Subject: Camera crawler for large sewers

We sell sewer inspection gear through dealers. Their customers, small contractors, now win work in concrete pipes of 600 to 1200 mm and need a tethered camera crawler for it. We expect to sell 100 a year. Dealers do the repairs, so wheels, camera and cable connection must change with ordinary tools.

In 900 and 1000 mm pipes the picture must be taken from the pipe's axis. In the other sizes, get as near as you can and tell us the offset. The zoom camera must turn round the pipe without end, once round in 12 seconds at most, and look back at least 120° from straight ahead. Its height must hold with the power off. We need light for the largest pipe and a view to the rear. Allow for a 0.2 kg laser gauge on the camera later.

The crawler should do 15 m a minute and pull 150 N of tether on wet concrete. If the power fails, the crew drag it back by the tether, with up to 3 kN. It goes down the shaft on a rope, and two people carry it: 40 kg at most.

It must work with our drum: 300 m of tether, 120 V DC, 235 W for the crawler, a loop resistance of 0.039 ohm a metre, one CAN pair and one video pair. The tether's plug fits our 8-pole socket, which has a 27 mm barrel and screws into M20 x 1.5.

Contractors will also want to use the machine in smaller pipes, on the four small solid wheels that dealers stock: 12 mm bore, 4 mm key, M6 centre screw.

Protection is IP68 at 10 m of water, and the operator must be warned of a leak before it does harm.

Works cost should stay under 15,000 euros, and we can't carry much money in tooling.

**Design reasoning**

### What the pipe and the tether set

Two wheels side by side straddle the bottom of a round pipe. With a 432 mm track and 220 mm tyres, the pipe's axis lies 388 mm above the tyres' lowest points in a 900 mm pipe and 446 mm in a 1000 mm one. The camera's range must include both. In a 600 mm pipe the crown is only 486 mm above the same level, so everything must fold below that.

The tether's loop is 300 × 0.039 = 11.7 ohm. At 235 W, 89 V and 2.6 A arrive. The crawler therefore needs a converter that accepts a sagging line.

### Getting the camera up to the axis

| Choice | Option | At the brief's limits | Result |
|---|---|---|---|
| Running gear | 200 mm wheels straight on the body | With the same lift, the camera reaches 379 mm: at least 67 mm short in a 1000 mm pipe | Out |
| | A second, larger machine | Repeats motors, boards and seals, and won't run on the small wheels | Out on cost |
| | Small sealed body on a cradle with driven legs | Camera at 324 to 502 mm | Chosen |
| Leg drive | Chain | Carries the load, but needs a tensioner and has slack at each reversal | Out |
| | Three gears | Fixed centres, same direction of turn | Chosen |
| Lift | Vertical slide | 178 mm of stroke plus 60 mm of overlap puts its top at 507 mm, above the 600 mm pipe's crown | Out |
| | Single arm | Lamps and rear camera would tip by 55.5° | Out |
| | Parallelogram | Stays level; 415 mm high when folded | Chosen |

The body lifts out of the cradle, and its four end axles take the dealers' wheels. The camera plugs into the lift or straight into the hull, through the same clamp socket.

### From motor to tyre

Each side has a 60 W brushless motor, a 51:1 planetary reducer, a tooth clutch and a 2:1 bevel pair on the middle axle. Five 42-tooth gears link the side's three axles. In each leg, gears of 26, 32 and 40 teeth span 130 mm. The legs lean 30° outward, for a 340 mm wheelbase.

- Speed: 4000 / 51 / 2 × 26/40 = 25.5 rpm, or 17.6 m a minute.
- Pull: 14 N m a side gives 2 × 14 / 0.11 = 255 N. On the flat, grip gives way first: 343 N × 0.6 = 206 N.
- Clutch: 14 / (2 × 40/26) = 4.6 N m, about 5.2 with gear losses, against its 6 N m. The motor's current is therefore held to 1.8 A, against 1.6 A rated. That still means about 5.9 N m, so the losses have to be measured before this limit is fixed.
- Wheel shaft, with the weight on two wheels: 172 N × 95 mm = 16.3 N m, or 34 MPa in the 17 mm journal. Skidding sideways adds up to 172 N × 0.6 × 110 mm = 11.4 N m, which makes 57 MPa against a yield of about 205.

The clutches open without current, so a dead crawler rolls when it is pulled.

### A lift driven by a worm

The 230 mm arm swings from 6° to 61.5°. Carrier, lamps, camera and gauge weigh about 3.5 kg, which asks for 3.5 × 9.81 × 0.23 = 7.9 N m, besides the arm's own weight. A 20 W gearmotor and a 24:1 worm give 16 N m. The worm's lead angle is 4.8°, so it locks itself as long as its friction stays above tan 4.8° × cos 20° = 0.08. Two 60 N gas struts balance the weight to within about 4 N m.

At the 24 N m peak the worm is pushed with 24 / 0.018 = 1.3 kN, so it has a thrust bearing at each end.

### A head that turns without end

The head rolls on a fixed hollow neck. A 12 mm gearmotor at 33 rpm drives a 17-tooth pinion round an 83-tooth gear: 40° a second and 0.9 N m. An imbalance of 10 mm needs only 0.19 N m, besides the seal's drag. A disc spring clamps the gear, so that a knock makes it slip.

A like motor tilts the optical block through a 3:1 belt, 135° each way, with 0.5 N m. The gauge, some 45 mm ahead of the axis, adds 0.09 N m. Slip rings carry the leads across both axes.

### Water out, gas in

Hull, lift, carrier and head hold nitrogen at 0.5 bar, each with a pressure sensor that warns of a leak. Gas presses outward at the surface and water inward at 10 m, so their shaft seals have two opposed lips. Most covers seat metal on metal over O-rings. The legs are packed with grease, and their seals face the water.

### Being dragged and lowered

The tail has a pitch and a yaw hinge on hollow 12 mm pins, through which the cores pass. At 3 kN a pin bends with 1.5 kN × 7.8 mm = 11.7 N m. At its wire window, with about 87 mm³ of section modulus, that is 135 MPa against a yield of about 205. The foot's four M4 screws see 85 MPa, against a yield of 210 in the softest stainless grade. If the cradle snags, the two 4 mm dowels under the hull see 119 MPa in shear, a fraction of what hardened pins bear.

A folding bail takes the rope. Its bow bears an estimated 255 MPa, hence cold-rolled spring stainless.

### Pieces for 100 machines a year

No piece of ours passes 600 a year, so none gets a mould or die.

| Pieces | Material | Process | What it asks of the shape |
|---|---|---|---|
| Hull | Stainless 304 | Milled | Each side's seats bored in one set-up |
| Side covers, lift housing, carrier, pods, head | Aluminium 6061-T6, anodised | Milled | Pocket corners that suit a cutter |
| Leg cases and covers | Aluminium 6061-T6 | Milled | Bearing and idler seats bored together |
| Deck | Aluminium 6061-T6 | Laser-cut, then milled | Flat plate |
| Axles, wheel shafts, leg couplings, lift shaft, neck | Stainless 304 | Turned, hard-chromed at the seals, ground | Ground lands for the seals |
| Axle and leg gears | 16MnCr5 | Turned, hobbed, hardened | Rounded inside corners |
| Worm | 42CrMo4 | Turned | Thread ends chamfered blunt |
| Tail foot, knuckle, housing | Aluminium 6061-T6, anodised | Milled | Hinge bores from one side |
| Face plate, bezels | Stainless 304 | Milled | Two-sided work |
| Bail | Stainless 301 | Laser-cut, rolled | Constant thickness |
| Roll gear, belt cam | Brass | Turned; gear hobbed | Round blanks |

Bought: wheels with stock 2.80/2.50-4 tyres, motors, reducers, clutches, bevel gears, worm wheel, bearings, seals, slip rings, struts, lamps, cameras and converters.

### Leads, assembly and service

The line converter sits on the belly lid, which cools it, and makes 48 V. A second one makes 24 V for lift, lamps and head. The arm cable is held only at its two glands. It is 20 mm longer than their widest span, and the slack bows through the arm's window.

The axles get their gears and bearings on the bench press and slide into the hull by hand. Side covers and flanges follow, then the main board and the lids. Lift, head and tail are built separately and plugged on. The body then goes onto the deck's dowels, and legs and wheels follow.

A wheel comes off with three screws and the camera with one. The tail takes four, and the hull stays shut.

### Check against the brief

- **600 to 1200 mm pipes:** fits on paper, with 71 mm over the folded lamps in 600 mm. There the tyres bear on their shoulders, about 54° up the wall; steering is to be tested.
- **Camera on the axis at 900 and 1000 mm:** met, as at 800 and 1100 mm. It is 138 mm above the axis at 600 mm, 62 mm above it at 700 mm and 55 mm below it at 1200 mm.
- **Once round in 12 s:** met, 9 s. **Looking back 120°:** met. The tilt goes on to 135°, but there the head's own edge hides part of the picture.
- **Height held without power:** not shown yet. The worm's friction has to be measured, also under shaking; if the arm creeps, the lift motor needs a brake.
- **Light:** five 3 W lamps; to be tested. **Rear view:** met, with its own camera.
- **Laser gauge:** missed so far. Torque and a window are provided, but its mounting and lead have to be worked out. In front of the face it would meet the head before the tilt's end, and so limit the look back. It must therefore be shaped and placed to clear the head up to 120°.
- **15 m a minute:** met, 17.6, or 16 on the tyres' shoulders in 600 mm. **150 N pull:** met on paper; slime is to be tested.
- **3 kN drag:** missed. The strength is met on paper for a straight pull; a pull to the side has to be worked out and tested. But if the wheels snag, about 343 × 170 / 231 = 250 N already lifts the nose. More would rear it against the crown, so the deck needs a pull point at most 343 × 170 / 3000 = 19 mm above the tyres' lowest points. Its bracket, its tie to the tether and the ground clearance that it costs have to be worked out, and it has to be tried at full load.
- **40 kg:** met, about 35 kg. Brakes and pull point have to fit into the 5 kg left.
- **Rope:** the bail is to be load-tested. The wheels' footprint measures about 730 mm corner to corner, so it won't pass level through a 600 mm manhole. There it must hang on end, as it fits a 600 mm pipe: a second rope, packed with the crawler, takes it by an 8 mm shackle in the eye at the deck's rear edge. Under the crawler's weight the 8 mm of metal behind the eye see 343 / (2 × 8 × 10) = 2 MPa. The eye is to be load-tested too, and how straight the crawler hangs is to be tried. In the wider shaft below, the bail must take the weight again, or camera or tail would land first.
- **Drum:** met for CAN, video and plug, with the 8-pole M20 × 1.5 socket in the tail. The 235 W aren't shown, even without the brakes. With the drive motors at their rated 1.6 A, 48 V × 4.4 A at 90 % efficiency is 235 W, and the converter works down to 66 V. At the motors' limit of 1.8 A it would be 4.8 A and 256 W. The main board therefore holds the sum to 4.4 A by cutting back the drive motors, which have pull to spare. The 90 % is assumed and leaves no margin, so the converter has to be measured and the sum's limit set to suit. The brakes' current will count in that sum.
- **Small wheels:** bore, key and screw are met on the four end axles. The buyer must still be asked for the wheels' diameter, which sets the smallest pipe, and their hub length; the axles stand out 37.5 mm.
- **IP68 at 10 m:** to be tested. The legs hold no gas, so their seals can face 1 bar, where common ones are rated for about 0.5: stronger seals or a pressure balance must be chosen. The seals would wear ground but unhardened stainless. Their lands are therefore hard-chromed and ground to size.
- **Leak warning:** the four gas-filled rooms have sensors, the legs none. Below 5 m water enters against the gas, so an early enough warning there is to be tested. A probe would be blind in the legs' grease, so each leg has a sealed M4 check screw low in its cover, where milky grease shows water after a job; whether that is early enough for gears and bearings is to be tested too.
- **Dealer repairs:** met for wheels, camera and tail, with 3 and 4 mm hex keys.
- **15,000 euros:** not costed. The shared body, stock wheels, repeated pieces and absence of tooling serve it.

There is no parking brake. On a slope the motors hold the crawler, and without power only the tether does. With the drum downhill not even that does, so it could run into someone. A safe stand on a slope is missed: each side needs a spring brake on its middle axle, released by current and weak enough to slip when the tether drags it. Its torque, room and current have to be worked out. The model below has neither these brakes nor the low pull point nor the laser gauge's mounting and lead; brakes and pull point must be in before it is released.

design.py (build123d, millimetres) builds the pieces and their assembly, and ends with product, the parts list, where each made piece names the folder of its shop programs. Its other words: bodies: what moves as one, the first standing still; joins: how the copies of a body hold; joints: a tree, each at 0 in the pose drawn; stops: copies that meet at the end of a range; loops: pins that close a linkage; couples: gears, screws, belts and cables; rolls: how it runs on the floor; cables: drawn only; order: each copy with the way it comes from, and how far; show: about six seconds of the product at work; along: threaded on before the wire is fixed; yearly: how many are made in a year; spec: the ratings, loads, sizes and flows of such a product; drives: what moves each axis; tools: tool points with their payload. Part 1 of 5:

FILE: design.py
"""Pipe inspection crawler on its raising cradle: sealed body, parallelogram lift, roll-and-tilt camera, four gear legs."""

import math
from typing import NamedTuple

from build123d import *


ADD, CUT, KEEP = Mode.ADD, Mode.SUBTRACT, Mode.INTERSECT
X, Y, Z = Vector(1, 0, 0), Vector(0, 1, 0), Vector(0, 0, 1)
HERE = Location()
SIDES = (1, -1)


def polar(r, angle):
    return r * math.cos(math.radians(angle)), r * math.sin(math.radians(angle))


def ring(r, count, first=0):
    return [polar(r, first + k * 360 / count) for k in range(count)]


def spot(at, way, turn=0):
    """A place at a point, with its z axis along a main direction."""
    return Location(Plane(at, x_dir=Y if abs(way.X) > 0.5 else X, z_dir=way)) * Rot(0, 0, turn)


def up(z):
    return Pos(0, 0, z)


def down(z):
    return Pos(0, 0, z) * Rot(180, 0, 0)


class Screws(NamedTuple):
    """A set of like screws. grip: from the head's seat to the mouth of the thread. sealed: with an O-ring under the head.
    All go in with medium thread locker, except the draw, jaw and check screws, which the user works."""

    kind: str
    d: float
    length: float
    grip: float
    seats: list
    sealed: bool = False

    def at(self, *places):
        return self._replace(seats=[place * seat for place in places for seat in self.seats])

    def seen_from(self, place):
        return self.at(place.inverse())


def screws(kind, d, length, grip, way, points, sealed=False):
    return Screws(kind, d, length, grip, [spot(p, way) for p in points], sealed)


# ---- Standard sizes ----
CAP, FLAT, BUTTON, SET, BOLT = "Cap screw", "Flat screw", "Button screw", "Set screw", "Bolt"
STANDARD = {CAP: "ISO4762", FLAT: "ISO10642", BUTTON: "ISO7380", SET: "ISO4026", BOLT: "ISO4017"}
PITCH = {2: 0.4, 2.5: 0.45, 3: 0.5, 4: 0.7, 5: 0.8, 6: 1}
CLEARANCE = {2: 2.4, 2.5: 2.9, 3: 3.4, 4: 4.5, 5: 5.5, 6: 6.6}
CAP_HEAD = {2: 3.8, 2.5: 4.5, 3: 5.5, 4: 7, 5: 8.5, 6: 10}
COUNTERBORE = {2: 4.2, 2.5: 5.1, 3: 6.2, 4: 7.8, 5: 9.5, 6: 11}
HEX_KEY = {2: 1.5, 2.5: 2, 3: 2.5, 4: 3, 5: 4, 6: 5}
SMALL_KEY = {2: 1.3, 2.5: 1.5, 3: 2, 4: 2.5, 5: 3, 6: 4}
BEARINGS = {"6001": (12, 28, 8), "6003": (17, 35, 10), "6700": (10, 15, 4), "6801": (12, 21, 5), "6802": (15, 24, 5),
            "6803": (17, 26, 5), "688": (8, 16, 5), "696": (6, 15, 5), "6901": (12, 24, 6), "6903": (17, 30, 7)}
SEAT = {size: round(outer - (0.02 if outer > 24 else 0.01), 2) for size, (_, outer, _) in BEARINGS.items()}  # N7
SLIDING_SEAT = {size: outer + 0.01 for size, (_, outer, _) in BEARINGS.items()}  # H7, for bearings that come in on their shaft
KEYWAY = {4: (2.5, 1.8), 5: (3, 2.3)}  # DIN 6885: depth in the shaft and in the hub, by the key's width
QUENCH_R = 0.5  # inside corners of hardened pieces
END_PLAY = 0.15  # of shafts between covers
LEAD = 0.5  # lead-in of bores and shaft ends
RUN_OUT = 3.2  # a chamfer stops so far from a wall
GASKET, GAP = 0.5, 0.4  # nitrile sheet, and the gap that it is squeezed to
CORD, CORD_GAP, CORD_CORNER = 1, 0.8, 1.4  # O-ring cord, its face gland and its corner gland
CORD_SEAT = round(CORD_CORNER * (1 - math.sqrt(0.5)), 2)  # from a corner gland's three faces to the middle of the cord
RING_CORD, GROOVE, GROOVE_DEPTH = 1.5, (0.7, 2.8), 1.15  # a cover's O-ring, and its groove's walls from the opening; the covers seat metal on metal

# ---- Stance ----
TYRE_R, TYRE_W, WHEEL_Y = 110, 61, 216
AXLE_X, LEG_LENGTH, LEG_LEAN = 105, 130, 30
AXLE_Z = TYRE_R + polar(LEG_LENGTH, LEG_LEAN)[0]
BODY = up(AXLE_Z)  # body, lift and cradle are measured from the middle axle

# ---- Body ----
HULL_X, HULL_Y, HULL_BOTTOM, HULL_TOP, HULL_EDGE = 138, 38, -33, 35, 1
BROW_X, BROW_TOP, PAD_X, PAD_Y, PAD_TOP = 95, 41, (105, 133), 20, 46
BAY_X, BAY_Y, BAY_TOP, BAY_R = 129, 21, 29, 8.5  # motor bay
HATCH_X = (-112, 86)  # opening over the main board
BELLY_Y, BELLY_Z, BELLY_T, BELLY_PITCH = 31, -28.9, 4, 29
DECK_PINS = [Pos(s * 70, s * 34.5, HULL_BOTTOM) for s in SIDES]  # place the body on the deck
LID_X, LID_Y, LID_TOP = (-127, 94.5), 33, 43
GEAR_MODULE, GEAR_TEETH, GEAR_HEX, GEAR_Y, GEAR_ROOM = 1.25, 42, 13, 29, 56
AXLES = (-AXLE_X, 0, AXLE_X)
IDLERS = (-AXLE_X / 2, AXLE_X / 2)
COVER_Z, COVER_Y, BOSS_Y = 32, (HULL_Y, 45), 49
COVER_X = AXLE_X + COVER_Z  # the wall outside the O-ring is as thick at the ends as along the sides
FLANGE_D, FLANGE_Y = 43, 52.5
AXLE_D, AXLE_END, MIDDLE_END, AXLE_KEY = 12, 90, 72, (55, 71)
INNER_BEARING_Y, CARRIER_D = 23, 49
BEVEL_MODULE, BEVEL_TEETH, PINION_TEETH, BEVEL_Y, BEVEL_KEY, PINION_SET = 1.5, 30, 15, 11.5, (12, 22), 26.2
MOTOR_Y, MOTOR_D, BRACKET_X, BRACKET_Z = 2.5, 36, (29, 37), (-20, 24.5)
YOKE_X, YOKE_Y, YOKE_WINDOW = (7, 12), (-7, 9), 13.5  # the bracket reaches round the bevel pinion to its second bearing
YOKE_PAD_Y = BEVEL_KEY[0] - 0.5  # the pad round that bearing stays clear of the bevel gear's key
CLUTCH_LENGTH, REDUCER_LENGTH, MOTOR_LENGTH = 16, 34, 35
MAIN_BOARD, BOARD_T = (144, 38), 1.6
LINE_CONVERTER, LINE_CONVERTER_SIZE = Pos(-82, 0, BELLY_Z), (72, 32, 10)  # on the belly lid, which cools it
CONVERTER, CONVERTER_SIZE = Pos(114.5, 0, BELLY_Z), (23, 33, 10)
MODEM, MODEM_SIZE = Pos(70, 0, BELLY_Z), (60, 30, 6)
SOCKET_Z = 15
DRIVE_PLUG_Y, LINE_PLUG_Y, AXIS_PLUG_Y = 8, -10.8, -3  # plugs at the +x end of each board, and turned round at the other
LINK_PLUG, AXIS_VIDEO, PLUG_HEIGHT = (-24.9, 15), [(-15.3, -9.6), (-10.5, -9.6)], 4.3  # upright plugs: the tether's CAN on the main board; video in and out on the axis board
COVER_SCREWS = screws(FLAT, 3, 10, COVER_Y[1] - HULL_Y, Z, [((k - 2.5) * AXLE_X / 2, s * 26.3, COVER_Y[1]) for k in range(6) for s in SIDES])
FLANGE_SCREWS = screws(FLAT, 2.5, 8, FLANGE_Y - BOSS_Y, Z, [(*p, FLANGE_Y) for p in ring(18, 6)])
LID_SCREWS = screws(CAP, 3, 8, 4, Z, [(x, s * 26, HULL_TOP + 4) for x in (-120, -70, -18, 34, 86) for s in SIDES])
BELLY_SCREWS = screws(FLAT, 3, 8, BELLY_T, -Z, [((k - 4.5) * BELLY_PITCH, s * 26.5, BELLY_Z - BELLY_T) for k in range(10) for s in SIDES])
LINE_CONVERTER_SCREWS = screws(FLAT, 3, 8, BELLY_T, -Z, [(s * 31, t * 11, -BELLY_T) for s in SIDES for t in SIDES], sealed=True)
BRACKET_SCREWS = screws(FLAT, 4, 12, GEAR_Y - BAY_Y, Y, [(sum(BRACKET_X) / 2, GEAR_Y, s * 12.5) for s in SIDES])
DRIVE_HOLES = ring(15.5, 3, 180)
MOTOR_SCREWS = screws(CAP, 3, 25, 4.5 + CLUTCH_LENGTH, -X, [(BRACKET_X[1] - 4.5, MOTOR_Y + y, z) for y, z in DRIVE_HOLES])
BOARD_SCREWS = screws(CAP, 3, 6, BOARD_T, Z, [(sum(BRACKET_X) / 2, s * 14.5, BRACKET_Z[1] + BOARD_T) for s in SIDES])
HALF_TURN = (HERE, Rot(0, 0, 180))  # the right drive is the left one turned round
OUT = spot((0, 0, 0), Y)  # a side's own frame: z is the distance from the middle plane
VALVE = spot((-HULL_X, 0, -20), -X)  # nitrogen fill valve
VALVE_FLANGE, VALVE_PORT, VALVE_SEAT = 2.5, (6, 4.5), 3.5  # the port takes the fill hose or the plug; the core shuts the seat behind it

# ---- Camera socket, on the hull and on the carrier: z out of the face ----
SOCKET_D, SOCKET_T, SOCKET_PILOT, CLAMP_D, CLAMP_OUT, CLAMP_END, CLAMP_ARM = 50, 4, 30, 28, 37, 19, 30
SLIT, CLAMP_BLOCK, EYE_R, FORK_ROOT, JAW_TONGUE, JAW_PLAY = 0.5, 10, 6.5, -18.8, (7.5, 15.5), 0.1  # the jaw's tongue lies in the socket's fork, against its outer ear
SOCKET_DEPTH, INSERT_D, INSERT_LENGTH, INSERT_WAY, KEY_PIN = 5, 16, 7, 9, (0, -11.6)
INSERT_PEG, PEG_D, PEG_LENGTH = (0, -6.5), 2, 1.8  # a peg on each insert's back clocks it to the key pin
SOCKET_SCREWS = screws(CAP, 3, 6, 1.5, Z, [(*p, 1.5) for p in ring(21, 4, 45)])
HINGE_D, HINGE_BORE, HINGE_LENGTH, SHOULDER_THREAD = 5, 5.1, 14, 4.5  # a shoulder screw, tight on the floor of its bore and in double shear
JAW_HINGE = Pos(-CLAMP_ARM, 0, CLAMP_END + JAW_PLAY - HINGE_LENGTH)
SPIGOT_CONE, SPIGOT_WAIST, JAW_LIFT = (11.5, 13), 25, 0.03  # the jaw's lip draws this cone onto its O-ring before the jaw's bore bears
JAW_SCREW = screws(CAP, 5, 16, CLAMP_BLOCK + SLIT, Y, [(CLAMP_ARM, CLAMP_BLOCK, 12)])  # 2 N m draws the spigot in with 2 kN
HULL_SOCKET = spot((HULL_X, 0, SOCKET_Z), X)
FACING = Rot(0, 180, 0)  # a spigot's face, with its key on the same side as the socket's

# ---- Tail: the foot and the knuckle from the pitch hinge, the housing from the yaw hinge ----
TAIL, TAIL_REACH, TAIL_YAW, TAIL_SWING = Pos(-177, 0, 8.5), 41, -20, 50
FOOT_X, LUG_R, LUG_Y = (30, 39), 15, 9
KNUCKLE_X, KNUCKLE_Y, KNUCKLE_Z, TONGUE_Z = (-24.5, 16), 22, 19, 7
HOUSING_X, HOUSING_Z, NOSE_R, FORK_X, CAP_T = -50, 21, 15.5, -21, 2
TAIL_PIN_D, TAIL_PIN, TAIL_BUSH_D, TAIL_BUSH_LENGTH, TAIL_BORE_END = 12, (-15.5, 14), 14, 6, 16.5  # each pin is shut in between its bore's floor and its cap
TAIL_WAY, TAIL_WAY_ANGLE, LINER_D, LINER_START, CHANNEL_END, CHANNEL = 5.2, -45, 6.5, 3, -30, 7  # wire ways
BULKHEAD = TAIL * spot((FOOT_X[1], 0, 0), -X, 180)  # the hinges run wet; the tail plugs into a sealed insert in the hull's wall
FOOT_FACE, POTTING, CORE_SEAL, CORE_CIRCLE = spot((FOOT_X[1], 0, 0), X), 9, 6, 2.6  # the cores pass a seal, and their joints lie in resin
FOOT_SCREWS = screws(CAP, 4, 10, 5, -X, [(FOOT_X[1] - 5, s * 18.5, z) for s in SIDES for z in (-14, 14)])
SIDE_CAP_SCREWS = screws(FLAT, 2, 6, CAP_T, -Y, [(x, -KNUCKLE_Y, z) for x, z in (*(polar(11, a) for a in (0, 100, -100)), (-33.8, 2.5), (-33.8, -2.5))])
TOP_CAP_SCREWS = screws(FLAT, 2, 6, CAP_T, Z, [(x, s * y, HOUSING_Z) for x, y in ((7, 7), (-14, 9.8), (-35.5, 6.5)) for s in SIDES])

# ---- Bail, from its pivot ----
BAIL, BAIL_Y, BAIL_T, BAIL_W, BAIL_KNEE, BAIL_SLOPE, BAIL_RUN = Pos(59, 0, 39), 47, 4, 9, (-50, 35.5), 3.6, 187
BAIL_SWING = 115  # from folded to the lug's forward stop; the crawler hangs at 110
LUG_X, LUG_Z, LUG_FLANK, LUG_PIN_X, BAIL_SLEEVE = (-19, 6, 13, 23), (-3.9, 3.9, 6.5), LID_Y + 5, -13, (8, 12)
BAIL_PLAY = 0.5  # on each side of each eye; it takes up the scatter of the rolled bow's width
BAIL_PIVOT = screws(BUTTON, 5, 30, BAIL_Y + BAIL_T + BAIL_PLAY - LID_Y, Z, [(0, 0, BAIL_Y + BAIL_T + BAIL_PLAY)])
LUG_SCREW = screws(CAP, 4, 12, LUG_FLANK - LID_Y, Z, [(18, 0, LUG_FLANK)])

# ---- Lift ----
PIVOT, ARM_LENGTH, ARM_ANGLE, ARM_LOWEST = (-106, 92.5), 230, 61.5, 6
LINK_OFFSET, LINK_KNEE, LINK_W, LINK_Y = (42, -22.5), (1, 48.5), 14, (35.5, 39.5)
STRUT_FOOT, STRUT_TOP, STRUT_Y, STRUT_D, STRUT_LENGTH, STRUT_EYE = (-43, 65), (214, 3.5), 28, 14, 122, 7
BASE_Z, RIM_Y, RIM_TOP, RIM_NOTCH = 50, 24.5, 59.5, 8.4
FLOOR_Z, FRAME_SEAT = (PAD_TOP, BASE_Z), BASE_Z - 1
HOOD_Y, HOOD_TOP, HOOD_LOW, HOOD_STEP, HOOD_END, HOOD_EDGE = 19, 88, 70.5, (42.5, 62), 160, 0.8
TOWER_X, TOWER_Y, TOWER_TOP, PLINTH_Y, BLOCK_X, BLOCK_Y = (-135, -72), 25, 119, 27, 133, 26
ROOM_X, ROOM_Y, ROOM_TOP = (-131, 156), 16.5, 85
WORM_MODULE, WORM_D, WHEEL_TEETH, WHEEL_W, WHEEL_HUB = 1.5, 18, 24, 14, 10.5  # single start, 4.8 degrees of lead
WHEEL_D = WORM_MODULE * WHEEL_TEETH
WORM_CENTRES, WORM_LEAD, WORM_THREAD, WORM_PLAY = (WORM_D + WHEEL_D) / 2, math.pi * WORM_MODULE, 11.5, 0.06
WORM = spot((PIVOT[0], 0, PIVOT[1] - WORM_CENTRES), X)  # z along the worm, from under the wheel
WORM_ENDS, WORM_PIN, WORM_SET, THRUST_BEARING = (-12, 16.7), 13.7, 36, (8, 16, 5)
WORM_HUB, WORM_SHIM = 14, 0.3  # DIN 988 shim, picked from 0.1 to 0.5 at assembly to leave the worm 0.02 to 0.1 of end play
WORM_REAR, WORM_FRONT, WORM_PLATE = (-23, -17), (22, 28), (31, 41)  # the frame's two bearing posts and its motor plate
SHAFT_BEARING_Y, SHAFT_SEAL_Y, SQUARE, WHEEL_KEY = 16, 21, 10, (-10, 10)
SQUARE_LENGTH = 8.3  # longer than the flange's socket is deep, so that the flange seats on the shaft's end alone
WHEEL_SEAT_D, WHEEL_SEAT_END, WHEEL_COLLAR_D = 14, 12, 17  # the wheel lies between a collar and a spacer, and these between the bearings
FOOT_R, FOOT_Y, BEAM_Y, ARM_FLANGE_Y = 23.5, (26, 34), (11.3, 20.5), 39
NOSE_X, NOSE_PLATE_X = (HOOD_END, 171), (171 + GAP, 174.4)
NOSE_WAY, AXIS_BOARD = spot((HOOD_END, 0, 59), X), (54, 30)
LINK_FOOT = (PIVOT[0] + LINK_OFFSET[0], PIVOT[1] + LINK_OFFSET[1])
ARM = Pos(PIVOT[0], 0, PIVOT[1]) * Rot(0, -ARM_ANGLE, 0)
REACH = polar(ARM_LENGTH, ARM_ANGLE)
CARRIER = Pos(PIVOT[0] + REACH[0], 0, PIVOT[1] + REACH[1])
GLAND = spot((TOWER_X[1], 0, 97.5), X)
ARM_BRIDGE_Z, ARM_CABLE_BEND = 7, (146, 0, -1)  # the cable hangs clear under the arm's bridge
SONDE, LIFT_BOARD = Pos(48, 0, BASE_Z) * Rot(0, 0, 90), Pos(113, 0, BASE_Z + 3)
LIFT_VALVE, NOSE_PLUG, NOSE_PLUG_SIZE = spot((TOWER_X[0], 0, PIVOT[1]), -X), spot((HOOD_END + 2.5, 0, 37), X), (8, 16, 5.5)
POST_SCREWS = screws(CAP, 4, 20, FLOOR_Z[1] - HULL_TOP, Z, [(-133.5, s * 29.5, FLOOR_Z[1]) for s in SIDES])
RIM_SCREWS = screws(CAP, 2.5, 6, 2.4, Z, [(x, s * 21.6, FLOOR_Z[1] + 2.4) for x in (3, 67, 129) for s in SIDES])
FLOOR_SCREWS = screws(FLAT, 2.5, 10, BASE_Z - FLOOR_Z[0], -Z, [(x, s * 21.3, FLOOR_Z[0]) for x in (-128, -96, -64, -32, 35, 98, 149) for s in SIDES])
FRAME_SCREWS = screws(FLAT, 3, 8, FRAME_SEAT - FLOOR_Z[0], -Z, [(PIVOT[0] + x, s * y, FLOOR_Z[0]) for x, y in ((-20, 6), (36, 10)) for s in SIDES], sealed=True)
LIFT_MOTOR_SCREWS = screws(CAP, 3, 14, WORM_PLATE[1] - WORM_PLATE[0], -Z, [(s * 13, 0, WORM_PLATE[0]) for s in SIDES])
ARM_SCREWS = screws(FLAT, 4, 12, ARM_FLANGE_Y - FOOT_Y[1], Z, [(*p, ARM_FLANGE_Y) for p in ring(18, 4)])
ARM_FLANGE_TURN = 38
ARM_FLANGES = {s: spot((0, 0, 0), s * Y, -s * ARM_FLANGE_TURN) for s in SIDES}
SHAFT_SCREW = screws(FLAT, 4, 12, ARM_FLANGE_Y - FOOT_Y[1], Z, [(0, 0, ARM_FLANGE_Y)])
TOP_PIN_SCREWS = screws(FLAT, 2, 6, CAP_T, Z, [(*p, BEAM_Y[1] + CAP_T) for p in ring(8.6, 4, 60)])
PIVOT_SCREWS = screws(FLAT, 2.5, 8, 3, Z, [(*p, PLINTH_Y + 3) for p in ring(9.9, 4, 45)])
LINK_CAP_SCREW = screws(FLAT, 4, 12, 4, Z, [(0, 0, LINK_Y[1] + 4.2)])
NOSE_SCREWS = screws(CAP, 2.5, 16, NOSE_X[1] - NOSE_X[0], X, [(NOSE_X[1], s * 22.5, z) for s in SIDES for z in (54, 66.7)])
PLATE_SCREWS = screws(FLAT, 2.5, 8, 3 + GAP, X, [(NOSE_PLATE_X[1], y, z) for y, z in ((14.5, 65), (-14.5, 65), (21.4, 45.5), (-21.4, 45.5), (21.4, 13), (-21.4, 13), (0, -7))])
AXIS_BOARD_SCREWS = screws(CAP, 2.5, 5, BOARD_T, Z, [(s * 23.5, s * 11.5, BOARD_T) for s in SIDES])

# ---- Carrier and lamps, from the arm's top pivot ----
CARRIER_X, CARRIER_Z, EAR_R, EAR_Y, CAMERA_Z = (16.5, 100), (-45, 14), 12, 11, -15.5
POD_X, POD_R, LAMP_Y, LAMP_LOW, LAMP_HIGH, POD_FLANK, POD_FLAT = 51.5, 17, 25.4, 35, 58.5, 44, 1000
LOW_X, LOW_Z, LOW_Y, LOW_R, LOW_FOOT, LOW_BLEND = 84, -64.5, 27, 17, (60, -58), 4
LOW_EDGE, LOW_EDGE_END = 3, 45  # the chamfer behind the lower lamps runs out so many degrees above their middle
BEZEL_T, BEZEL_FOOT, LAMP_D, LAMP_DEPTH, REAR_CAP_T, POD_PLUG_Y = 8, (1.5, 1), 24, 9, 5, 40.5
LAMP_PLAY = 0.3  # over each lamp's glass: the bezel seats on the pod alone, and so closes the O-rings' glands
UPPER_LAMPS = [(LAMP_Y, LAMP_LOW), (0, LAMP_HIGH), (-LAMP_Y, LAMP_LOW)]
LOWER_LAMPS = [(LOW_Y, LOW_Z), (-LOW_Y, LOW_Z)]
CARRIER_SOCKET = spot((CARRIER_X[1], 0, CAMERA_Z), X)
CARRIER_GLAND = spot((CARRIER_X[0], 0, -21), -X)
REAR_CAMERA, POD_WAY = spot((POD_X, 0, 45), -X), spot((81, 0, CARRIER_Z[1]), Z)
POD_PLUGS = [spot((66, s * POD_PLUG_Y, LAMP_LOW + 1), s * Y) for s in SIDES]
CARRIER_ROOM, LAMP_BOARD, BOARD_SPACER = (70, 92), (38, 50), 3
CARRIER_BOARD = spot((CARRIER_ROOM[0] + BOARD_SPACER, 0, -18), X)
LAMP_BOARD_WAY = CARRIER_GLAND.position.Z - CARRIER_BOARD.position.Z  # the arm cable's cores come through the board
UPPER_PLUGS, REAR_PLUG, LOWER_PLUGS = [(12, 20.5), (4.5, 20.5), (-12, 20.5)], (-3.8, 20.5), [(14, -20.5), (-14, -20.5)]
ARM_PLUG, HEAD_PLUG, VIDEO_PLUGS = (0, -20.5), (-13, -12.5), {"head": (-4.5, -12.5), "arm": (7, -12.5), "rear": (14, -12.5)}
LAMP_BOARD_SCREWS = screws(CAP, 2.5, 10, BOARD_T + BOARD_SPACER, Z, [(s * 10.5, 0, BOARD_T) for s in SIDES])  # driven through the socket's bore
POD_SCREWS = screws(CAP, 4, 10, 4, -Z, [(81, s * 13, CARRIER_Z[1] - 4) for s in SIDES], sealed=True)
LOW_SCREWS = screws(CAP, 3, 14, 9, -Z, [(x, y, CARRIER_Z[0] - 9) for x, y in ((65, 20), (65, -20), (96, 0))])
UPPER_BEZEL_SCREWS = screws(CAP, 2.5, 8, 4, X, [(CARRIER_X[1] + 4, y, z) for y, z in ((18, 53.5), (-18, 53.5), (0, 25))])
LOWER_BEZEL_SCREWS = screws(CAP, 2.5, 8, 4, X, [(CARRIER_X[1] + 4, s * 13, LOW_Z + t * 14) for s in SIDES for t in SIDES])
REAR_CAP_SCREWS = screws(FLAT, 3, 10, REAR_CAP_T, -X, [(POD_X - REAR_CAP_T, s * 26, z) for s in SIDES for z in (27, 52)])

# ---- Camera head: x from the end of its neck; the tilt block from the tilt axis ----
HEAD = Pos(CARRIER_X[1] + SOCKET_T, 0, CAMERA_Z)
HEAD_R, HEAD_X, HEAD_Y, HEAD_Z, HEAD_EDGE, CHEEK_Y, TIP_Z = 45, (29, 164), 32, 34, 2.5, 26, 24
TILT_X, TILT_ANGLE, TILT_RANGE, ROOT_R, ROOT_FILLET = 126, 4, 135, 53, 10
BLOCK_R, BLOCK_W, BLOCK_ENDS, FACE_X = 41.5, 25, (-32, 27), (27, 32)
FLUTE_X, FLUTE_W, FLUTES = (-16, 12), 9, [(0, 39), *((s * 13, 36.5) for s in SIDES)]  # across the block, and the floor's height
ZOOM_ROOM, ZOOM_SHOULDER, WINDOW_D, WINDOW_T, APERTURE = (17, 25), 17, 34, 2, (31, 36)  # the glass lies inside the face's O-ring
LEAD_GROOVE_W, LEAD_GROOVE_R, LEAD_GROOVE_Z = 6, 7, (-4, 17.5)  # from the right trunnion up to the room over the zoom module
CHAMBER_D, CHAMBER_END, ROLL_BEARINGS, ROLL_SEAL, NECK_END = 58, 58, (21, 39), 16.8, 51
PILOT_GROOVE = (31, 33)  # the roll unit's O-ring seals radially
BRIDGE_X, ROLL_ROOM, ROLL_ROOM_X, ROLL_MAGNET_X, ROLL_SENSOR_Z, SLIP_FORK_X = (35, 44), 36, 27.5, 46.5, -16.5, (52, 54)
ROLL_MODULE, ROLL_TEETH, ROLL_PINION_TEETH, ROLL_GEAR_X, PINION_JOURNAL = 0.4, 83, 17, (26, 28, 31.5), (5, 3.5)
DISC_SPRING, DISC_FITTED, CIRCLIP_D = (16.3, 31.5, 0.8), 1.1, 14.3  # DIN 2093 C 31.5, 1.85 high when free; DIN 471 groove
ROLL_CENTRES = ROLL_MODULE * (ROLL_TEETH + ROLL_PINION_TEETH) / 2
SMALL_MOTOR, ROLL_MOTOR_X, TILT_MOTOR, TILT_WAY_Y = (12, 38), 33, (67, -12), -10
BELT_PITCH, BELT_TEETH, BELT_Y = 2, (16, 48), (33.5, 37.5)  # GT2, 186 long
PULLEY_R, BELT_BACK = [teeth * BELT_PITCH / (2 * math.pi) - 0.25 for teeth in BELT_TEETH], 0.65
BELT_RUN = Vector(TILT_X - TILT_MOTOR[0], -TILT_MOTOR[1])
BELT_SLOPE = math.degrees(math.atan2(BELT_RUN.Y, BELT_RUN.X) + math.asin((PULLEY_R[1] - PULLEY_R[0]) / BELT_RUN.length))
CAM_D, CAM_THROW, CAM_T, STOP_R = 12, 2.5, 6.4, 11.5  # belt tensioner and tilt stop
BELT_CAM = Pos(TILT_MOTOR[0], 0, TILT_MOTOR[1]) * Rot(0, -BELT_SLOPE, 0) * spot((28, HEAD_Y, PULLEY_R[0] + BELT_BACK + CAM_D / 2), Y)
CAM_SCREW = screws(FLAT, 2.5, 10, CAM_T, Z, [(0, CAM_THROW, CAM_T)])
BAY_OF_COVER, TRUNNION_Y = (44, 148, 18.3, 39), (19.5, 37)
TILT_SPACER = 1  # through it the tilt wheel and the magnet bear on their bearings' inner rings, and keep the block midway between the cheeks
TILT_RING_D, TILT_RING_LENGTH = 6.5, 13  # a capsule slip ring, flush in the right trunnion's end, takes all eight ways across the tilt axis
TILT_ROTOR_D, TILT_ROTOR_FLATS, TILT_ROTOR_STUB = 4, 3, 1.7
TILT_FORK = spot((TILT_X, 0, 0), -Y)  # the fork that holds its rotor: y up, z the distance from the middle plane
TILT_FORK_T, TILT_FORK_BEND, TILT_FORK_PLAY = 0.5, 0.5, 0.3  # the play is on the rotor's flats, and in the cheek's recess
TILT_FORK_FOOT, TILT_FORK_STEM, TILT_FORK_HEAD = (26, 6), 6, 9
TILT_FORK_Y, TILT_FORK_Z = (-17.5, -9, 3.5), (HEAD_Y - 0.3, TRUNNION_Y[1] + 0.8)  # heel, riser and tip; undersides of foot and prongs
AXIAL = spot((0, 0, 0), X)  # turned pieces of the head: z along the roll axis, y up
TILT = Pos(TILT_X, 0, 0) * Rot(0, TILT_ANGLE, 0)
HEAD_BOARD, HEAD_VALVE = spot((84, -HEAD_Y, 0), -Y), spot((51, 0, -HEAD_Z), -Z)
HEAD_COVER_SCREWS = screws(CAP, 2.5, 6, 2.5, Y, [(x, HEAD_Y + 2.5, s * 23.5) for x in (38, 94, 150) for s in SIDES])
CHEEK_SCREWS = screws(FLAT, 2, 6, CAP_T, X, [(HEAD_X[1] + CAP_T, 36.3, s * 18.5) for s in SIDES])
CHEEK_LEDS = [(38, s * 9.5) for s in SIDES]
PLUG_SCREWS = screws(FLAT, 3, 8, HEAD_Y - CHAMBER_D / 2, Y, [(sum(BRIDGE_X) / 2, HEAD_Y, 0)])
ROLL_SET_SUNK = 1  # under the bridge's skin, so that the screw passes the bore that the O-ring seals in
ROLL_MOTOR_SET = screws(SET, 3, 3, 0, Y, [(0, CHAMBER_D / 2 - ROLL_SET_SUNK, sum(BRIDGE_X) / 2)])
BRIDGE_SCREWS = screws(CAP, 2.5, 16, BRIDGE_X[1] - BRIDGE_X[0], Z, [(*polar(23, 90 + s * 50), BRIDGE_X[1]) for s in SIDES])
FORK_SCREWS = screws(CAP, 2.5, 25, SLIP_FORK_X[1] - BRIDGE_X[0], Z, [(*polar(23, s * 35 - 90), SLIP_FORK_X[1]) for s in SIDES])
TILT_FORK_SCREWS = screws(CAP, 2, 4, TILT_FORK_T, Z, [(s * 10, TILT_FORK_Y[0] + TILT_FORK_FOOT[1] / 2, TILT_FORK_Z[0] + TILT_FORK_T) for s in SIDES])
FACE_SCREWS = screws(FLAT, 2, 8, FACE_X[1] - BLOCK_ENDS[1], X, [(FACE_X[1], s * 21.8, t * 21) for s in SIDES for t in SIDES])
ZOOM_SCREWS = screws(FLAT, 2.5, 6, 3, -X, [(BLOCK_ENDS[0], 0, s * 12) for s in SIDES], sealed=True)
FACE_LEDS, LASER_Z = [(s * 11.5, 29.5) for s in SIDES], (26.5, 33.5)
OVER = (HERE, Rot(180, 0, 0))  # the head's right cover is the left one turned over

# ---- Cradle: legs with x down the leg and z the distance from the middle plane ----
DECK_X, DECK_Y, DECK_Z, WAIST_X = 169, 93, (HULL_BOTTOM - 10, HULL_BOTTOM), 82
HOIST_EYE, HOIST_EYE_D = Pos(13 - DECK_X, 0, DECK_Z[1]), 10  # takes an 8 mm shackle, to lower the crawler on end
CLAMP_X, CLAMP_Y, CLAMP_TOP = 38, (46, 78), 42
STAY_X, STAY_TOP, STAY_Y, STAY_DEPTH, STAY_T = 142, 27, 45, 30, 9.5
LEG_R, LEG_WALL, CASE_Y, LEG_COVER_Y, LEG_BOSS_Y = (39.5, 55), 11, (DECK_Y, 115.6), (116, 126), 131
LEG_MODULE, LEG_TEETH, LEG_GEAR_Y = 2, (26, 32, 40), (104, 116)
LEG_IDLER_X = LEG_MODULE * (LEG_TEETH[0] + LEG_TEETH[1]) / 2
LEG_D, LEG_KEY, COUPLING_Y, HUB_Y, HUB_KEY, SHAFT_END = 17, (104.5, 114.5), (53.5, 131.5), 132, (134, 152), 160
LEG_SEAL_W = 4
KNOB_Y, KNOB_D, KNOB_FLUTES = (131.5, 134, 137, 147), 31, 14
LEG_SCREWS = screws(CAP, 4, 12, 4.4, Z, [(x, y, CASE_Y[1] + 4.4) for x, y in ((-35, 0), (0, 35), (0, -35), (65, 42.2), (65, -42.2), (130, 49.5), (130, -49.5), (179.5, 0))])
LEG_CHECK_SCREW = screws(CAP, 4, 10, 0, Z, [(LEG_LENGTH + 38, 0, LEG_COVER_Y[1])], sealed=True)  # low down in either lean; milky grease behind it shows water
DECK_SCREWS = screws(CAP, 6, 12, 3.5, Z, [(s * 18, y, DECK_Z[0] + 3.5) for s in SIDES for y in (55, 79.5)])
STAY_SCREWS = screws(CAP, 6, 16, STAY_T, -Y, [(s * 34, DECK_Y - STAY_T, DECK_Z[0] - 20) for s in SIDES])
CLAMP_SCREWS = screws(CAP, 6, 60, 50.5, Z, [(s * 26, 69, DECK_Z[1] + 50.5) for s in SIDES])
DRAW_SCREW = screws(CAP, 6, 60, KNOB_Y[3] - 6 - AXLE_END, Z, [(0, 0, KNOB_Y[3] - 6)])
HUB_SCREW = screws(CAP, 6, 20, 10, Z, [(0, 0, SHAFT_END + 10)])
STAYS = [half * Pos(s * STAY_X, 0, 0) for half in HALF_TURN for s in SIDES]
LEGS = {s: Location(Plane((s * AXLE_X, 0, 0), x_dir=(s * polar(1, LEG_LEAN)[1], 0, -polar(1, LEG_LEAN)[0]), z_dir=Y)) for s in SIDES}

# ---- Wheel, from its middle plane: 2.80/2.50-4 tyre on a split rim ----
RIM_R, BEAD_R, RIM_FACE, BEAD_Y, WHEEL_BORE, TREAD_BLOCKS = 63, 52, 30.4, 26.5, 18.5, 40
TYRE_SEAM, TYRE_RIB = 0.4, (82, 83)
WINDOW = [(50, 79), (39, 95), (30, 118), (25, 145), (26, 162), (31, 171), (40, 168), (50, 154)]  # radius, angle
VALVE_ANGLE, WHEEL_TURN = -48, {"left front": 57, "left rear": -7, "right front": -7, "right rear": -63}
WHEEL_SCREWS = screws(CAP, 5, 20, 9, Z, [(*p, 9) for p in ring(17.5, 3, 60)])
RIM_BOLTS, WASHER_T = screws(BOLT, 6, 20, 8.6, Z, [(*p, 5.6) for p in ring(36, 4, 65)]), 1.6


# ================================================================ Sketches
def outline(*corners):
    """A face through corners (x, y), or (x, y, radius) where one is rounded."""
    points, ends, edges = [Vector(*c[:2]) for c in corners], [], []
    for k, (corner, p) in enumerate(zip(corners, points)):
        a, b = (points[k - 1] - p).normalized(), (points[(k + 1) % len(points)] - p).normalized()
        r, half = corner[2] if len(corner) > 2 else 0, math.acos(max(-1, a.dot(b))) / 2
        ends.append((p + a * r / math.tan(half), p + b * r / math.tan(half)))
        if r:
            edges.append(Edge.make_three_point_arc(ends[-1][0], p + (a + b).normalized() * (r / math.sin(half) - r), ends[-1][1]))
    edges += [Edge.make_line(ends[k - 1][1], ends[k][0]) for k in range(len(ends)) if (ends[k - 1][1] - ends[k][0]).length > 1e-6]
    return facing_up(edges)


def facing_up(edges):
    face = Face(Wire.combine(edges)[0])
    return face if face.normal_at().Z > 0 else -face


def mirrored(*corners):
    """An outline that is symmetric about its x axis, from its upper half."""
    return outline(*corners, *[(c[0], -c[1], *c[2:]) for c in reversed(corners) if c[1]])


def rect(x0, x1, y0, y1, r=0):
    return outline((x0, y0, r), (x1, y0, r), (x1, y1, r), (x0, y1, r))


def disc(d, x=0, y=0):
    return Pos(x, y) * Face(Wire.make_circle(d / 2))


def hexagon(across_flats, *corner):
    return outline(*[(*p, *corner) for p in ring(across_flats / math.sqrt(3), 6)])


def band(*circles):
    """What a belt round circles (x, y, r) encloses; they are listed anticlockwise."""
    normals, edges = [], []
    for a, b in zip(circles, circles[1:] + circles[:1]):
        normals.append(math.degrees(math.atan2(b[1] - a[1], b[0] - a[0]) - math.acos((a[2] - b[2]) / math.dist(a[:2], b[:2]))))
    on = lambda c, angle: Vector(*c[:2]) + Vector(*polar(c[2], angle))
    for k, c in enumerate(circles):
        start, sweep = normals[k - 1], (normals[k] - normals[k - 1]) % 360
        edges += [Edge.make_three_point_arc(on(c, start), on(c, start + sweep / 2), on(c, start + sweep)), Edge.make_line(on(c, normals[k]), on(circles[(k + 1) % len(circles)], normals[k]))]
    return facing_up(edges)


def slot(x0, x1, width, y=0):
    return band((x0, y, width / 2), (x1, y, width / 2))


def around(face, by):
    return facing_up(face.outer_wire().offset_2d(by).edges())


def ring_groove(opening):
    """The groove for a cover's O-ring."""
    return around(opening, GROOVE[1]) - around(opening, GROOVE[0])


def flank(module, teeth, backlash):
    """Radius and half angle at the root, base, middle and tip of an involute tooth of 20 degrees."""
    pitch = module * teeth / 2
    base, involute = pitch * math.cos(math.radians(20)), lambda a: math.tan(a) - a
    half = lambda r: math.degrees((math.pi * module / 2 - backlash) / (2 * pitch) + involute(math.radians(20)) - involute(math.acos(min(base / r, 1))))
    root = pitch - 1.25 * module
    return [(r, half(r)) for r in (root, max(base, root + 0.2 * module), pitch, pitch + module)]


def teeth_of(module, teeth, backlash):
    """A spur gear's outline; its first tooth points along x."""
    shape, edges = flank(module, teeth, backlash), []
    for k in range(teeth):
        a, b, after = ([polar(r, (k + step) * 360 / teeth + side * half) for r, half in shape] for step, side in ((0, -1), (0, 1), (1, -1)))
        edges += [Edge.make_line(a[0], a[1]), Edge.make_three_point_arc(*a[1:]), Edge.make_line(a[3], b[3]), Edge.make_three_point_arc(*b[1:]), Edge.make_line(b[1], b[0]), Edge.make_line(b[0], after[0])]
    return facing_up(edges)


def lathe_section(profile):
    """A half section through (diameter, z), or (diameter, z, chamfer)."""
    points, corners = [Vector(p[0] / 2, p[1]) for p in profile], []
    for k, (step, p) in enumerate(zip(profile, points)):
        near = (points[k - 1], points[(k + 1) % len(points)])
        corners += [p + (q - p).normalized() * step[2] for q in near] if len(step) > 2 else [p]
    return Plane.XZ * outline(*[(c.X, c.Y) for c in corners])


# ================================================================ Features of the piece that is being built
def along_x(sketch, x0, x1, mode=ADD):
    extrude(Plane.YZ.offset(x0) * sketch, x1 - x0, dir=X, mode=mode)


def along_y(sketch, y0, y1, mode=ADD):
    extrude(Plane.XZ.offset(-y0) * sketch, y1 - y0, dir=Y, mode=mode)


def along_z(sketch, z0, z1, mode=ADD):
    extrude(Plane.XY.offset(z0) * sketch, z1 - z0, dir=Z, mode=mode)


def turned(*profile, at=(HERE,), mode=ADD):
    """A profile revolved about the z axis of each place."""
    shape = revolve(lathe_section(profile), Axis.Z, mode=Mode.PRIVATE)
    add([place * shape for place in at], mode=mode)


def bore(at, *steps, lead=LEAD):
    """A stepped hole into each place, along its -z: (diameter, depth) from the mouth on."""
    profile, top = [(0, 0), (steps[0][0] + 2 * lead, 0)], -lead
    for d, depth in steps:
        profile += [(d, top), (d, -depth)] if top else [(d, -depth)]
        top = -depth
    turned(*profile, (0, top), at=at, mode=CUT)


def hole(at, d, depth):
    bore(at, (d, depth), lead=0)


def clear(set_, sunk=0):
    """Clearance holes for a set of screws, countersunk, or counterbored up to sunk above the seat."""
    d, head = CLEARANCE[set_.d], 2.24 * set_.d if set_.kind == FLAT else COUNTERBORE[set_.d]
    mouth = [(0, sunk), (head, sunk)] if sunk else [(0, 0)]
    turned(*mouth, (head, 0), (d, -(head - d) / 2 if set_.kind == FLAT else 0), (d, -set_.grip - 0.5), (0, -set_.grip - 0.5), at=set_.seats, mode=CUT)


def tapped(set_, through=0, point=True):
    """Tapped holes for a set of screws: through so many millimetres, or blind with room for the tap."""
    d, pitch, mouth = set_.d, PITCH[set_.d], 0.3 - set_.grip
    end = -set_.grip - through if through else -set_.length - math.ceil(15 * pitch) / 10
    floor = end - math.ceil(15 * pitch + 0.5) / 10
    tail = [(0, end)] if through else [(d - pitch, end), (d - pitch, floor), (0, floor - 0.3 * (d - pitch) * point)]
    turned((0, mouth), (d, mouth), (d, end), *tail, at=set_.seats, mode=CUT)


def pierce(set_, d=None):
    """Holes for a set of screws in a gasket, a board or a piece that they only pass."""
    hole([seat * up(5) for seat in set_.seats], d or CLEARANCE[set_.d], set_.length + 5)


def bevel(builder, way, size):
    """Chamfers the rim of the piece's last face along way."""
    chamfer(builder.faces().sort_by(Axis((0, 0, 0), way))[-1].outer_wire().edges(), size)


def run_out(at, size):
    """Where a chamfer stops short of a wall, it ends in the cone of its cutter. Each place is on the edge, with x off the piece."""
    turned((0, -size - 0.3), (2 * size + 0.6, 0), (0, 0), at=[place * Pos(0.3, 0) for place in at], mode=CUT)


def shaft_keyway(d, width, ends):
    """DIN 6885 keyway in a shaft along z, open toward x."""
    along_x(Rot(0, 0, 90) * slot(ends[0] + width / 2, ends[1] - width / 2, width), d / 2 - KEYWAY[width][0], d, CUT)


def hub_keyway(d, width, z0, z1, corner=0):
    along_z(rect(0, d / 2 + KEYWAY[width][1], -width / 2 - 0.03, width / 2 + 0.03, corner), z0, z1, CUT)

def insert_seat(face):
    """Behind a mating face: an insert's seat, the floor that it stops on, and the hole for its peg."""
    hole([face], INSERT_D, INSERT_LENGTH)
    hole([face * Pos(*INSERT_PEG, -INSERT_LENGTH)], PEG_D + 0.05, PEG_LENGTH + 0.7)


def key_pin_seat(face):
    bore([face * Pos(*KEY_PIN)], (2.98, 5), (2.8, 5.8), lead=0)


def key_pin_hole(face):
    hole([face * Pos(*KEY_PIN)], 3.1, 4)


# ================================================================ Body
def gear_rooms():
    return disc(GEAR_ROOM).fuse(*[disc(GEAR_ROOM, x) for x in (-AXLE_X, *IDLERS, AXLE_X)]).clean()


def side_opening():
    """The gear rooms, with the cusps between them rounded."""
    rooms = gear_rooms().faces()[0]
    return rooms.fillet_2d(7, [v for v in rooms.vertices() if abs(v.Y) > 1])


def bay_opening(x0=-BAY_X, x1=BAY_X):
    return rect(x0, x1, -BAY_Y, BAY_Y, BAY_R)


def make_hull():
    with BuildPart() as hull:
        along_z(rect(-HULL_X, HULL_X, -HULL_Y, HULL_Y), HULL_BOTTOM, HULL_TOP)
        slope = BROW_TOP - HULL_TOP
        along_x(outline((-HULL_Y, HULL_TOP), (HULL_Y, HULL_TOP), (HULL_Y - slope, BROW_TOP), (slope - HULL_Y, BROW_TOP)), BROW_X, HULL_X)
        along_z(rect(*PAD_X, -PAD_Y, PAD_Y, 3), BROW_TOP, PAD_TOP)
        bevel(hull, Z, 2.5)
        along_z(mirrored((-HULL_X, HULL_Y - HULL_EDGE), (HULL_EDGE - HULL_X, HULL_Y), (HULL_X - HULL_EDGE, HULL_Y), (HULL_X, HULL_Y - HULL_EDGE)), HULL_BOTTOM, PAD_TOP, KEEP)
        along_x(rect(-BELLY_Y, BELLY_Y, HULL_BOTTOM, BELLY_Z), -HULL_X, HULL_X, CUT)
        along_z(bay_opening(), BELLY_Z, BAY_TOP, CUT)
        along_z(bay_opening(*HATCH_X), BAY_TOP, HULL_TOP, CUT)
        along_z(ring_groove(bay_opening(*HATCH_X)), HULL_TOP - GROOVE_DEPTH, HULL_TOP, CUT)
        wall = GEAR_Y - BAY_Y
        for half, side in zip(HALF_TURN, SIDES):  # gear rooms and bearing seats
            along_y(gear_rooms(), side * GEAR_Y, side * HULL_Y, CUT)
            floor = half * OUT * up(GEAR_Y)
            bore([floor * Pos(s * AXLE_X, 0) for s in SIDES], (SLIDING_SEAT["6901"], GEAR_Y - INNER_BEARING_Y), (21, wall))
            bore([floor], (CARRIER_D, wall - 1), (CARRIER_D - 2, wall))
            bore([floor * Pos(x, 0) for x in IDLERS], (7.98, wall))
            tapped(COVER_SCREWS.at(half * OUT))
            clear(BRACKET_SCREWS.at(half))
        bore([HULL_SOCKET], (SOCKET_PILOT, SOCKET_DEPTH + 1), (18, HULL_X - BAY_X), lead=CORD_CORNER)
        insert_seat(BULKHEAD)
        hole([BULKHEAD], INSERT_WAY, HULL_X - BAY_X)
        key_pin_seat(BULKHEAD)
        bore([pin * down(0) for pin in DECK_PINS], (4.02, 4.8), (3.8, 5.6), lead=0.3)
        hole([VALVE], 10, HULL_X - BAY_X)
        for set_ in (SOCKET_SCREWS.at(HULL_SOCKET), FOOT_SCREWS.at(TAIL), LID_SCREWS, BELLY_SCREWS, POST_SCREWS):
            tapped(set_)
    return hull.part


def make_top_lid():
    with BuildPart() as lid:
        along_z(rect(*LID_X, -LID_Y, LID_Y, 3), HULL_TOP, LID_TOP)
        bevel(lid, Z, 1)
        rear, front = (BAIL.position.X + x for x in LUG_X[:2])  # the pad runs out to the edges behind the bail's lugs
        along_z(mirrored((LID_X[0] + 8, PAD_Y, 4), (rear, PAD_Y, 4), (rear, LID_Y), (front, LID_Y), (front, PAD_Y, 4), (LID_X[1] - 4, PAD_Y, 4)), LID_TOP - 1, PAD_TOP)
        along_z(rect(rear - RUN_OUT, front + RUN_OUT, -LID_Y, LID_Y), LID_TOP - 1, LID_TOP)
        run_out([spot((x, s * LID_Y, LID_TOP), Z, s * 90) for x in (rear - RUN_OUT, front + RUN_OUT) for s in SIDES], 1)
        along_z(rect(HATCH_X[0] + 2, BAIL.position.X - 6, 2 - BAY_Y, BAY_Y - 2, BAY_R), HULL_TOP, LID_TOP - 2, CUT)  # room for capacitors and plugs
        clear(LID_SCREWS, sunk=4)
        for side in SIDES:
            tapped(BAIL_PIVOT.at(BAIL * spot((0, 0, 0), side * Y)))
            tapped(LUG_SCREW.at(BAIL * spot((0, 0, 0), side * Y)))
            bore([BAIL * spot((LUG_PIN_X, side * LID_Y, 0), side * Y)], (4.02, 9), lead=0.3)
    return lid.part


def make_belly_lid():
    with BuildPart() as lid:
        along_z(rect(0.5 - HULL_X, HULL_X - 0.5, 0.2 - BELLY_Y, BELLY_Y - 0.2, 2), BELLY_Z - BELLY_T, BELLY_Z)
        along_z(ring_groove(bay_opening()), BELLY_Z - GROOVE_DEPTH, BELLY_Z, CUT)
        clear(BELLY_SCREWS)
        clear(LINE_CONVERTER_SCREWS.at(LINE_CONVERTER))
    return lid.part


def make_side_cover():
    with BuildPart() as cover:
        along_z(rect(-COVER_X, COVER_X, -COVER_Z, COVER_Z, 5), *COVER_Y)
        bevel(cover, Z, 1.5)
        axles = [Pos(x, 0) for x in AXLES]
        turned((0, COVER_Y[1]), (54, COVER_Y[1]), (46, BOSS_Y), (0, BOSS_Y), at=axles)
        bore([a * up(BOSS_Y) for a in axles], (SLIDING_SEAT["6001"], BOSS_Y - COVER_Y[0]), lead=CORD_CORNER)
        bore([a * down(COVER_Y[0]) for a in axles], (SLIDING_SEAT["6001"], 1))  # lead-in for the bearings
        bore([Pos(x, 0) * down(COVER_Y[0]) for x in IDLERS], (8.02, 4.6))
        along_z(ring_groove(side_opening()), COVER_Y[0], COVER_Y[0] + GROOVE_DEPTH, CUT)
        clear(COVER_SCREWS)
        tapped(FLANGE_SCREWS.at(*axles))
    return cover.part


def make_axle_flange():
    pilot, back = BEARINGS["6001"][1] - 0.06, COVER_Y[0] + BEARINGS["6001"][2] + END_PLAY
    with BuildPart() as flange:
        turned((22, back, LEAD), (pilot, back, LEAD), (pilot, BOSS_Y), (FLANGE_D, BOSS_Y), (FLANGE_D, FLANGE_Y, LEAD), (15, FLANGE_Y), (15, back + 5), (22, back + 5))
        clear(FLANGE_SCREWS)
        hole([Pos(*p, FLANGE_Y) for p in ring(18, 2, 90)], 3, FLANGE_Y - BOSS_Y)  # jacking threads
    return flange.part


def axle(start, end, d=AXLE_D):
    """Two journals with a hexagon between them, and the DIN 6885 key seat for a wheel or coupling."""
    collar = GEAR_HEX * 2 / math.sqrt(3) - 0.2
    turned((0, start), (d, start, LEAD), (d, GEAR_Y), (collar, GEAR_Y), (collar, COVER_Y[0]), (d, COVER_Y[0]), (d, end, 1), (0, end))
    along_z(disc(20) - hexagon(GEAR_HEX - 0.06), GEAR_Y, COVER_Y[0], CUT)
    shaft_keyway(AXLE_D, 4, AXLE_KEY)


def make_end_axle():
    with BuildPart() as shaft:
        axle(INNER_BEARING_Y, AXLE_END)
        tapped(DRAW_SCREW)
    return shaft.part


def make_middle_axle():
    with BuildPart() as shaft:
        axle(BEVEL_Y, MIDDLE_END, AXLE_D + 0.01)  # m5, tight in the bevel gear
        shaft_keyway(AXLE_D, 4, BEVEL_KEY)
    return shaft.part


def spur_gear(module, teeth, z0, z1, hub, bore_d, ends=None):
    """Teeth from z0 to z1 on a hub that stands out to its ends."""
    low, high = ends or (z0 - 0.5, z1 + 0.5)
    along_z(teeth_of(module, teeth, 0.06 * module), z0, z1)
    along_z(disc(hub), low, high)
    hole([up(high)], bore_d, high - low)
    bore([up(high), down(low)], (bore_d, 1), lead=0.3)


def make_axle_gear():
    with BuildPart() as gear:
        spur_gear(GEAR_MODULE, GEAR_TEETH, GEAR_Y + 0.5, COVER_Y[0] - 0.5, 17, GEAR_HEX)
        along_z(hexagon(GEAR_HEX + 0.06, 0.5), GEAR_Y, COVER_Y[0], CUT)
    return gear.part


def make_idler_gear():
    with BuildPart() as gear:
        spur_gear(GEAR_MODULE, GEAR_TEETH, GEAR_Y + 0.5, COVER_Y[0] - 0.5, 17, 12, ends=(GEAR_Y + 0.1, COVER_Y[0] - 0.1))
    return gear.part


def make_bearing_carrier():
    """A sliding fit in the hull, so that its bearing keeps its clearance; it goes in with retaining compound."""
    seat, back, pilot = SEAT["6901"], BAY_Y + 1, CARRIER_D - 0.03
    with BuildPart() as carrier:
        turned((21, back), (pilot, back, LEAD), (pilot, GEAR_Y), (seat, GEAR_Y, LEAD), (seat, INNER_BEARING_Y), (21, INNER_BEARING_Y))
        hole([Pos(*p, GEAR_Y) for p in ring(18, 2, 90)], 4, GEAR_Y - back)  # threads for a puller
    return carrier.part


def make_motor_bracket():
    (bottom, top), near = BRACKET_Z, 0.05 - BAY_Y
    with BuildPart() as bracket:
        along_x(outline((near, bottom), (BAY_Y, bottom), (BAY_Y, top - 1), (BAY_Y - 1, top), (near + 1, top), (near, top - 1)), *BRACKET_X)
        along_y(rect(YOKE_X[0], BRACKET_X[0], bottom, -bottom), *YOKE_Y)
        along_y(rect(*YOKE_X, -6, 6), YOKE_Y[1], YOKE_PAD_Y)
        along_y(rect(YOKE_X[1], BRACKET_X[0], -YOKE_WINDOW, YOKE_WINDOW, 5.2), *YOKE_Y, CUT)
        bore([spot((BRACKET_X[1], MOTOR_Y, 0), X)], (SEAT["688"], BRACKET_X[1] - BRACKET_X[0]))
        bore([spot((YOKE_X[0], MOTOR_Y, 0), -X)], (SEAT["696"], YOKE_X[1] - YOKE_X[0]), lead=0.3)
        clear(MOTOR_SCREWS, sunk=BRACKET_X[1] - YOKE_X[0])
        hole([spot((PINION_SET, MOTOR_Y, bottom), -Z)], CLEARANCE[3], 10)  # the way to the pinion's set screw
        tapped(BRACKET_SCREWS, point=False)
        tapped(BOARD_SCREWS)
    return bracket.part


def make_main_board():
    with BuildPart() as board:
        along_z(rect(-MAIN_BOARD[0] / 2, MAIN_BOARD[0] / 2, -MAIN_BOARD[1] / 2, MAIN_BOARD[1] / 2), 0, BOARD_T)
        pierce(BOARD_SCREWS.at(*HALF_TURN).seen_from(up(BRACKET_Z[1])), 3.2)
    return board.part


def make_axis_board():
    with BuildPart() as board:
        along_z(rect(-AXIS_BOARD[0] / 2, AXIS_BOARD[0] / 2, -AXIS_BOARD[1] / 2, AXIS_BOARD[1] / 2), 0, BOARD_T)
        pierce(AXIS_BOARD_SCREWS, 2.7)
    return board.part


def make_lamp_board():
    with BuildPart() as board:
        along_z(rect(-LAMP_BOARD[0] / 2, LAMP_BOARD[0] / 2, -LAMP_BOARD[1] / 2, LAMP_BOARD[1] / 2) - disc(8, 0, LAMP_BOARD_WAY), 0, BOARD_T)
        pierce(LAMP_BOARD_SCREWS, 2.7)
    return board.part


def spigot(length):
    """What the clamp socket takes, as a lathe profile from its end on."""
    return [(CLAMP_D, 0, LEAD), (CLAMP_D, SPIGOT_CONE[0]), (SPIGOT_WAIST, SPIGOT_CONE[1]), (SPIGOT_WAIST, length)]


def jaw_outline(side, bore_d=CLAMP_D):
    """Half of the clamp, above or below the slit: straight flanks run from the ring to the hinge's eye and to the screw's block."""
    knee = Vector(CLAMP_ARM - 6.5, CLAMP_BLOCK)
    tangent = polar(CLAMP_OUT / 2, math.degrees(math.atan2(knee.Y, knee.X) + math.acos(CLAMP_OUT / 2 / knee.length)))
    block = mirrored((0, 0), tangent, (knee.X, knee.Y, 6.5), (CLAMP_ARM + 5, CLAMP_BLOCK, 1))
    clamp = band((-CLAMP_ARM, 0, EYE_R), (0, 0, CLAMP_OUT / 2)).fuse(block).clean()
    return (clamp & rect(-50, 50, side * SLIT, side * 50)) - disc(bore_d)


def eye_outline(side):
    """The hinge's eye, on the half above or below the slit; on its other side it falls to the slit at 45 degrees."""
    foot = EYE_R * math.sqrt(2) + SLIT
    flank = [polar(EYE_R, -side * 45), (foot, side * SLIT, 2.2), (foot + 2, side * SLIT)]
    return Pos(-CLAMP_ARM, 0) * disc(2 * EYE_R).fuse(outline((0, 0), *flank, (foot + 2, side * EYE_R), (0, side * EYE_R / 2))).clean()


def make_socket():
    face, half = up(SOCKET_T), jaw_outline(-1).fuse(eye_outline(-1)).clean()
    flange = disc(SOCKET_D).fuse(band((-CLAMP_ARM, 0, EYE_R + 0.3), (0, 0, CLAMP_OUT / 2 + 0.3))).clean().faces()[0]
    with BuildPart() as socket:
        turned((0, -SOCKET_DEPTH), (SOCKET_PILOT - 0.05, -SOCKET_DEPTH, LEAD), (SOCKET_PILOT - 0.05, 0), (0, 0))
        along_z(flange.fillet_2d(3.2, [v for v in flange.vertices() if abs(math.hypot(v.X, v.Y) - SOCKET_D / 2) < 0.01 and v.Y]), 0, SOCKET_T)
        along_z(half, SOCKET_T, CLAMP_END)
        along_y(rect(-2 * CLAMP_ARM, FORK_ROOT, *JAW_TONGUE), -CLAMP_OUT, CLAMP_OUT, CUT)
        bore([face], (18.6, CORD_GAP), (INSERT_WAY, SOCKET_T + SOCKET_DEPTH), lead=0)
        insert_seat(face)
        key_pin_seat(face)
        clear(SOCKET_SCREWS, sunk=CLAMP_END)
        bore([Pos(-CLAMP_ARM, 0, CLAMP_END)], (HINGE_BORE, HINGE_LENGTH - JAW_PLAY), (4, CLAMP_END), lead=0.3)
        tapped(JAW_SCREW, through=CLAMP_BLOCK)
    return socket.part


def make_socket_jaw():
    tongue = (JAW_TONGUE[0] + JAW_PLAY, JAW_TONGUE[1])
    relief = Pos(-CLAMP_ARM, 0) * outline((-10, -1), (EYE_R + 5.5, -1), (2, EYE_R + 2.5, 6), (-10, EYE_R + 2.5))  # the ears pass here as the jaw opens
    with BuildPart() as jaw:
        along_z(jaw_outline(1, SPIGOT_WAIST + 0.4), SOCKET_T + 0.6, CLAMP_END)
        turned((0, 0), (CLAMP_D + 2 * JAW_LIFT, 0), (CLAMP_D + 2 * JAW_LIFT, SPIGOT_CONE[0] - JAW_LIFT), (SPIGOT_WAIST, SPIGOT_CONE[1]), (0, SPIGOT_CONE[1]), at=[up(SOCKET_T)], mode=CUT)
        along_z(relief, SOCKET_T, tongue[0], CUT)
        along_z(relief, tongue[1], CLAMP_END, CUT)
        along_z(eye_outline(1), *tongue)
        hole([Pos(-CLAMP_ARM, 0, tongue[1])], HINGE_BORE, tongue[1] - tongue[0])
        pierce(JAW_SCREW)
    return jaw.part
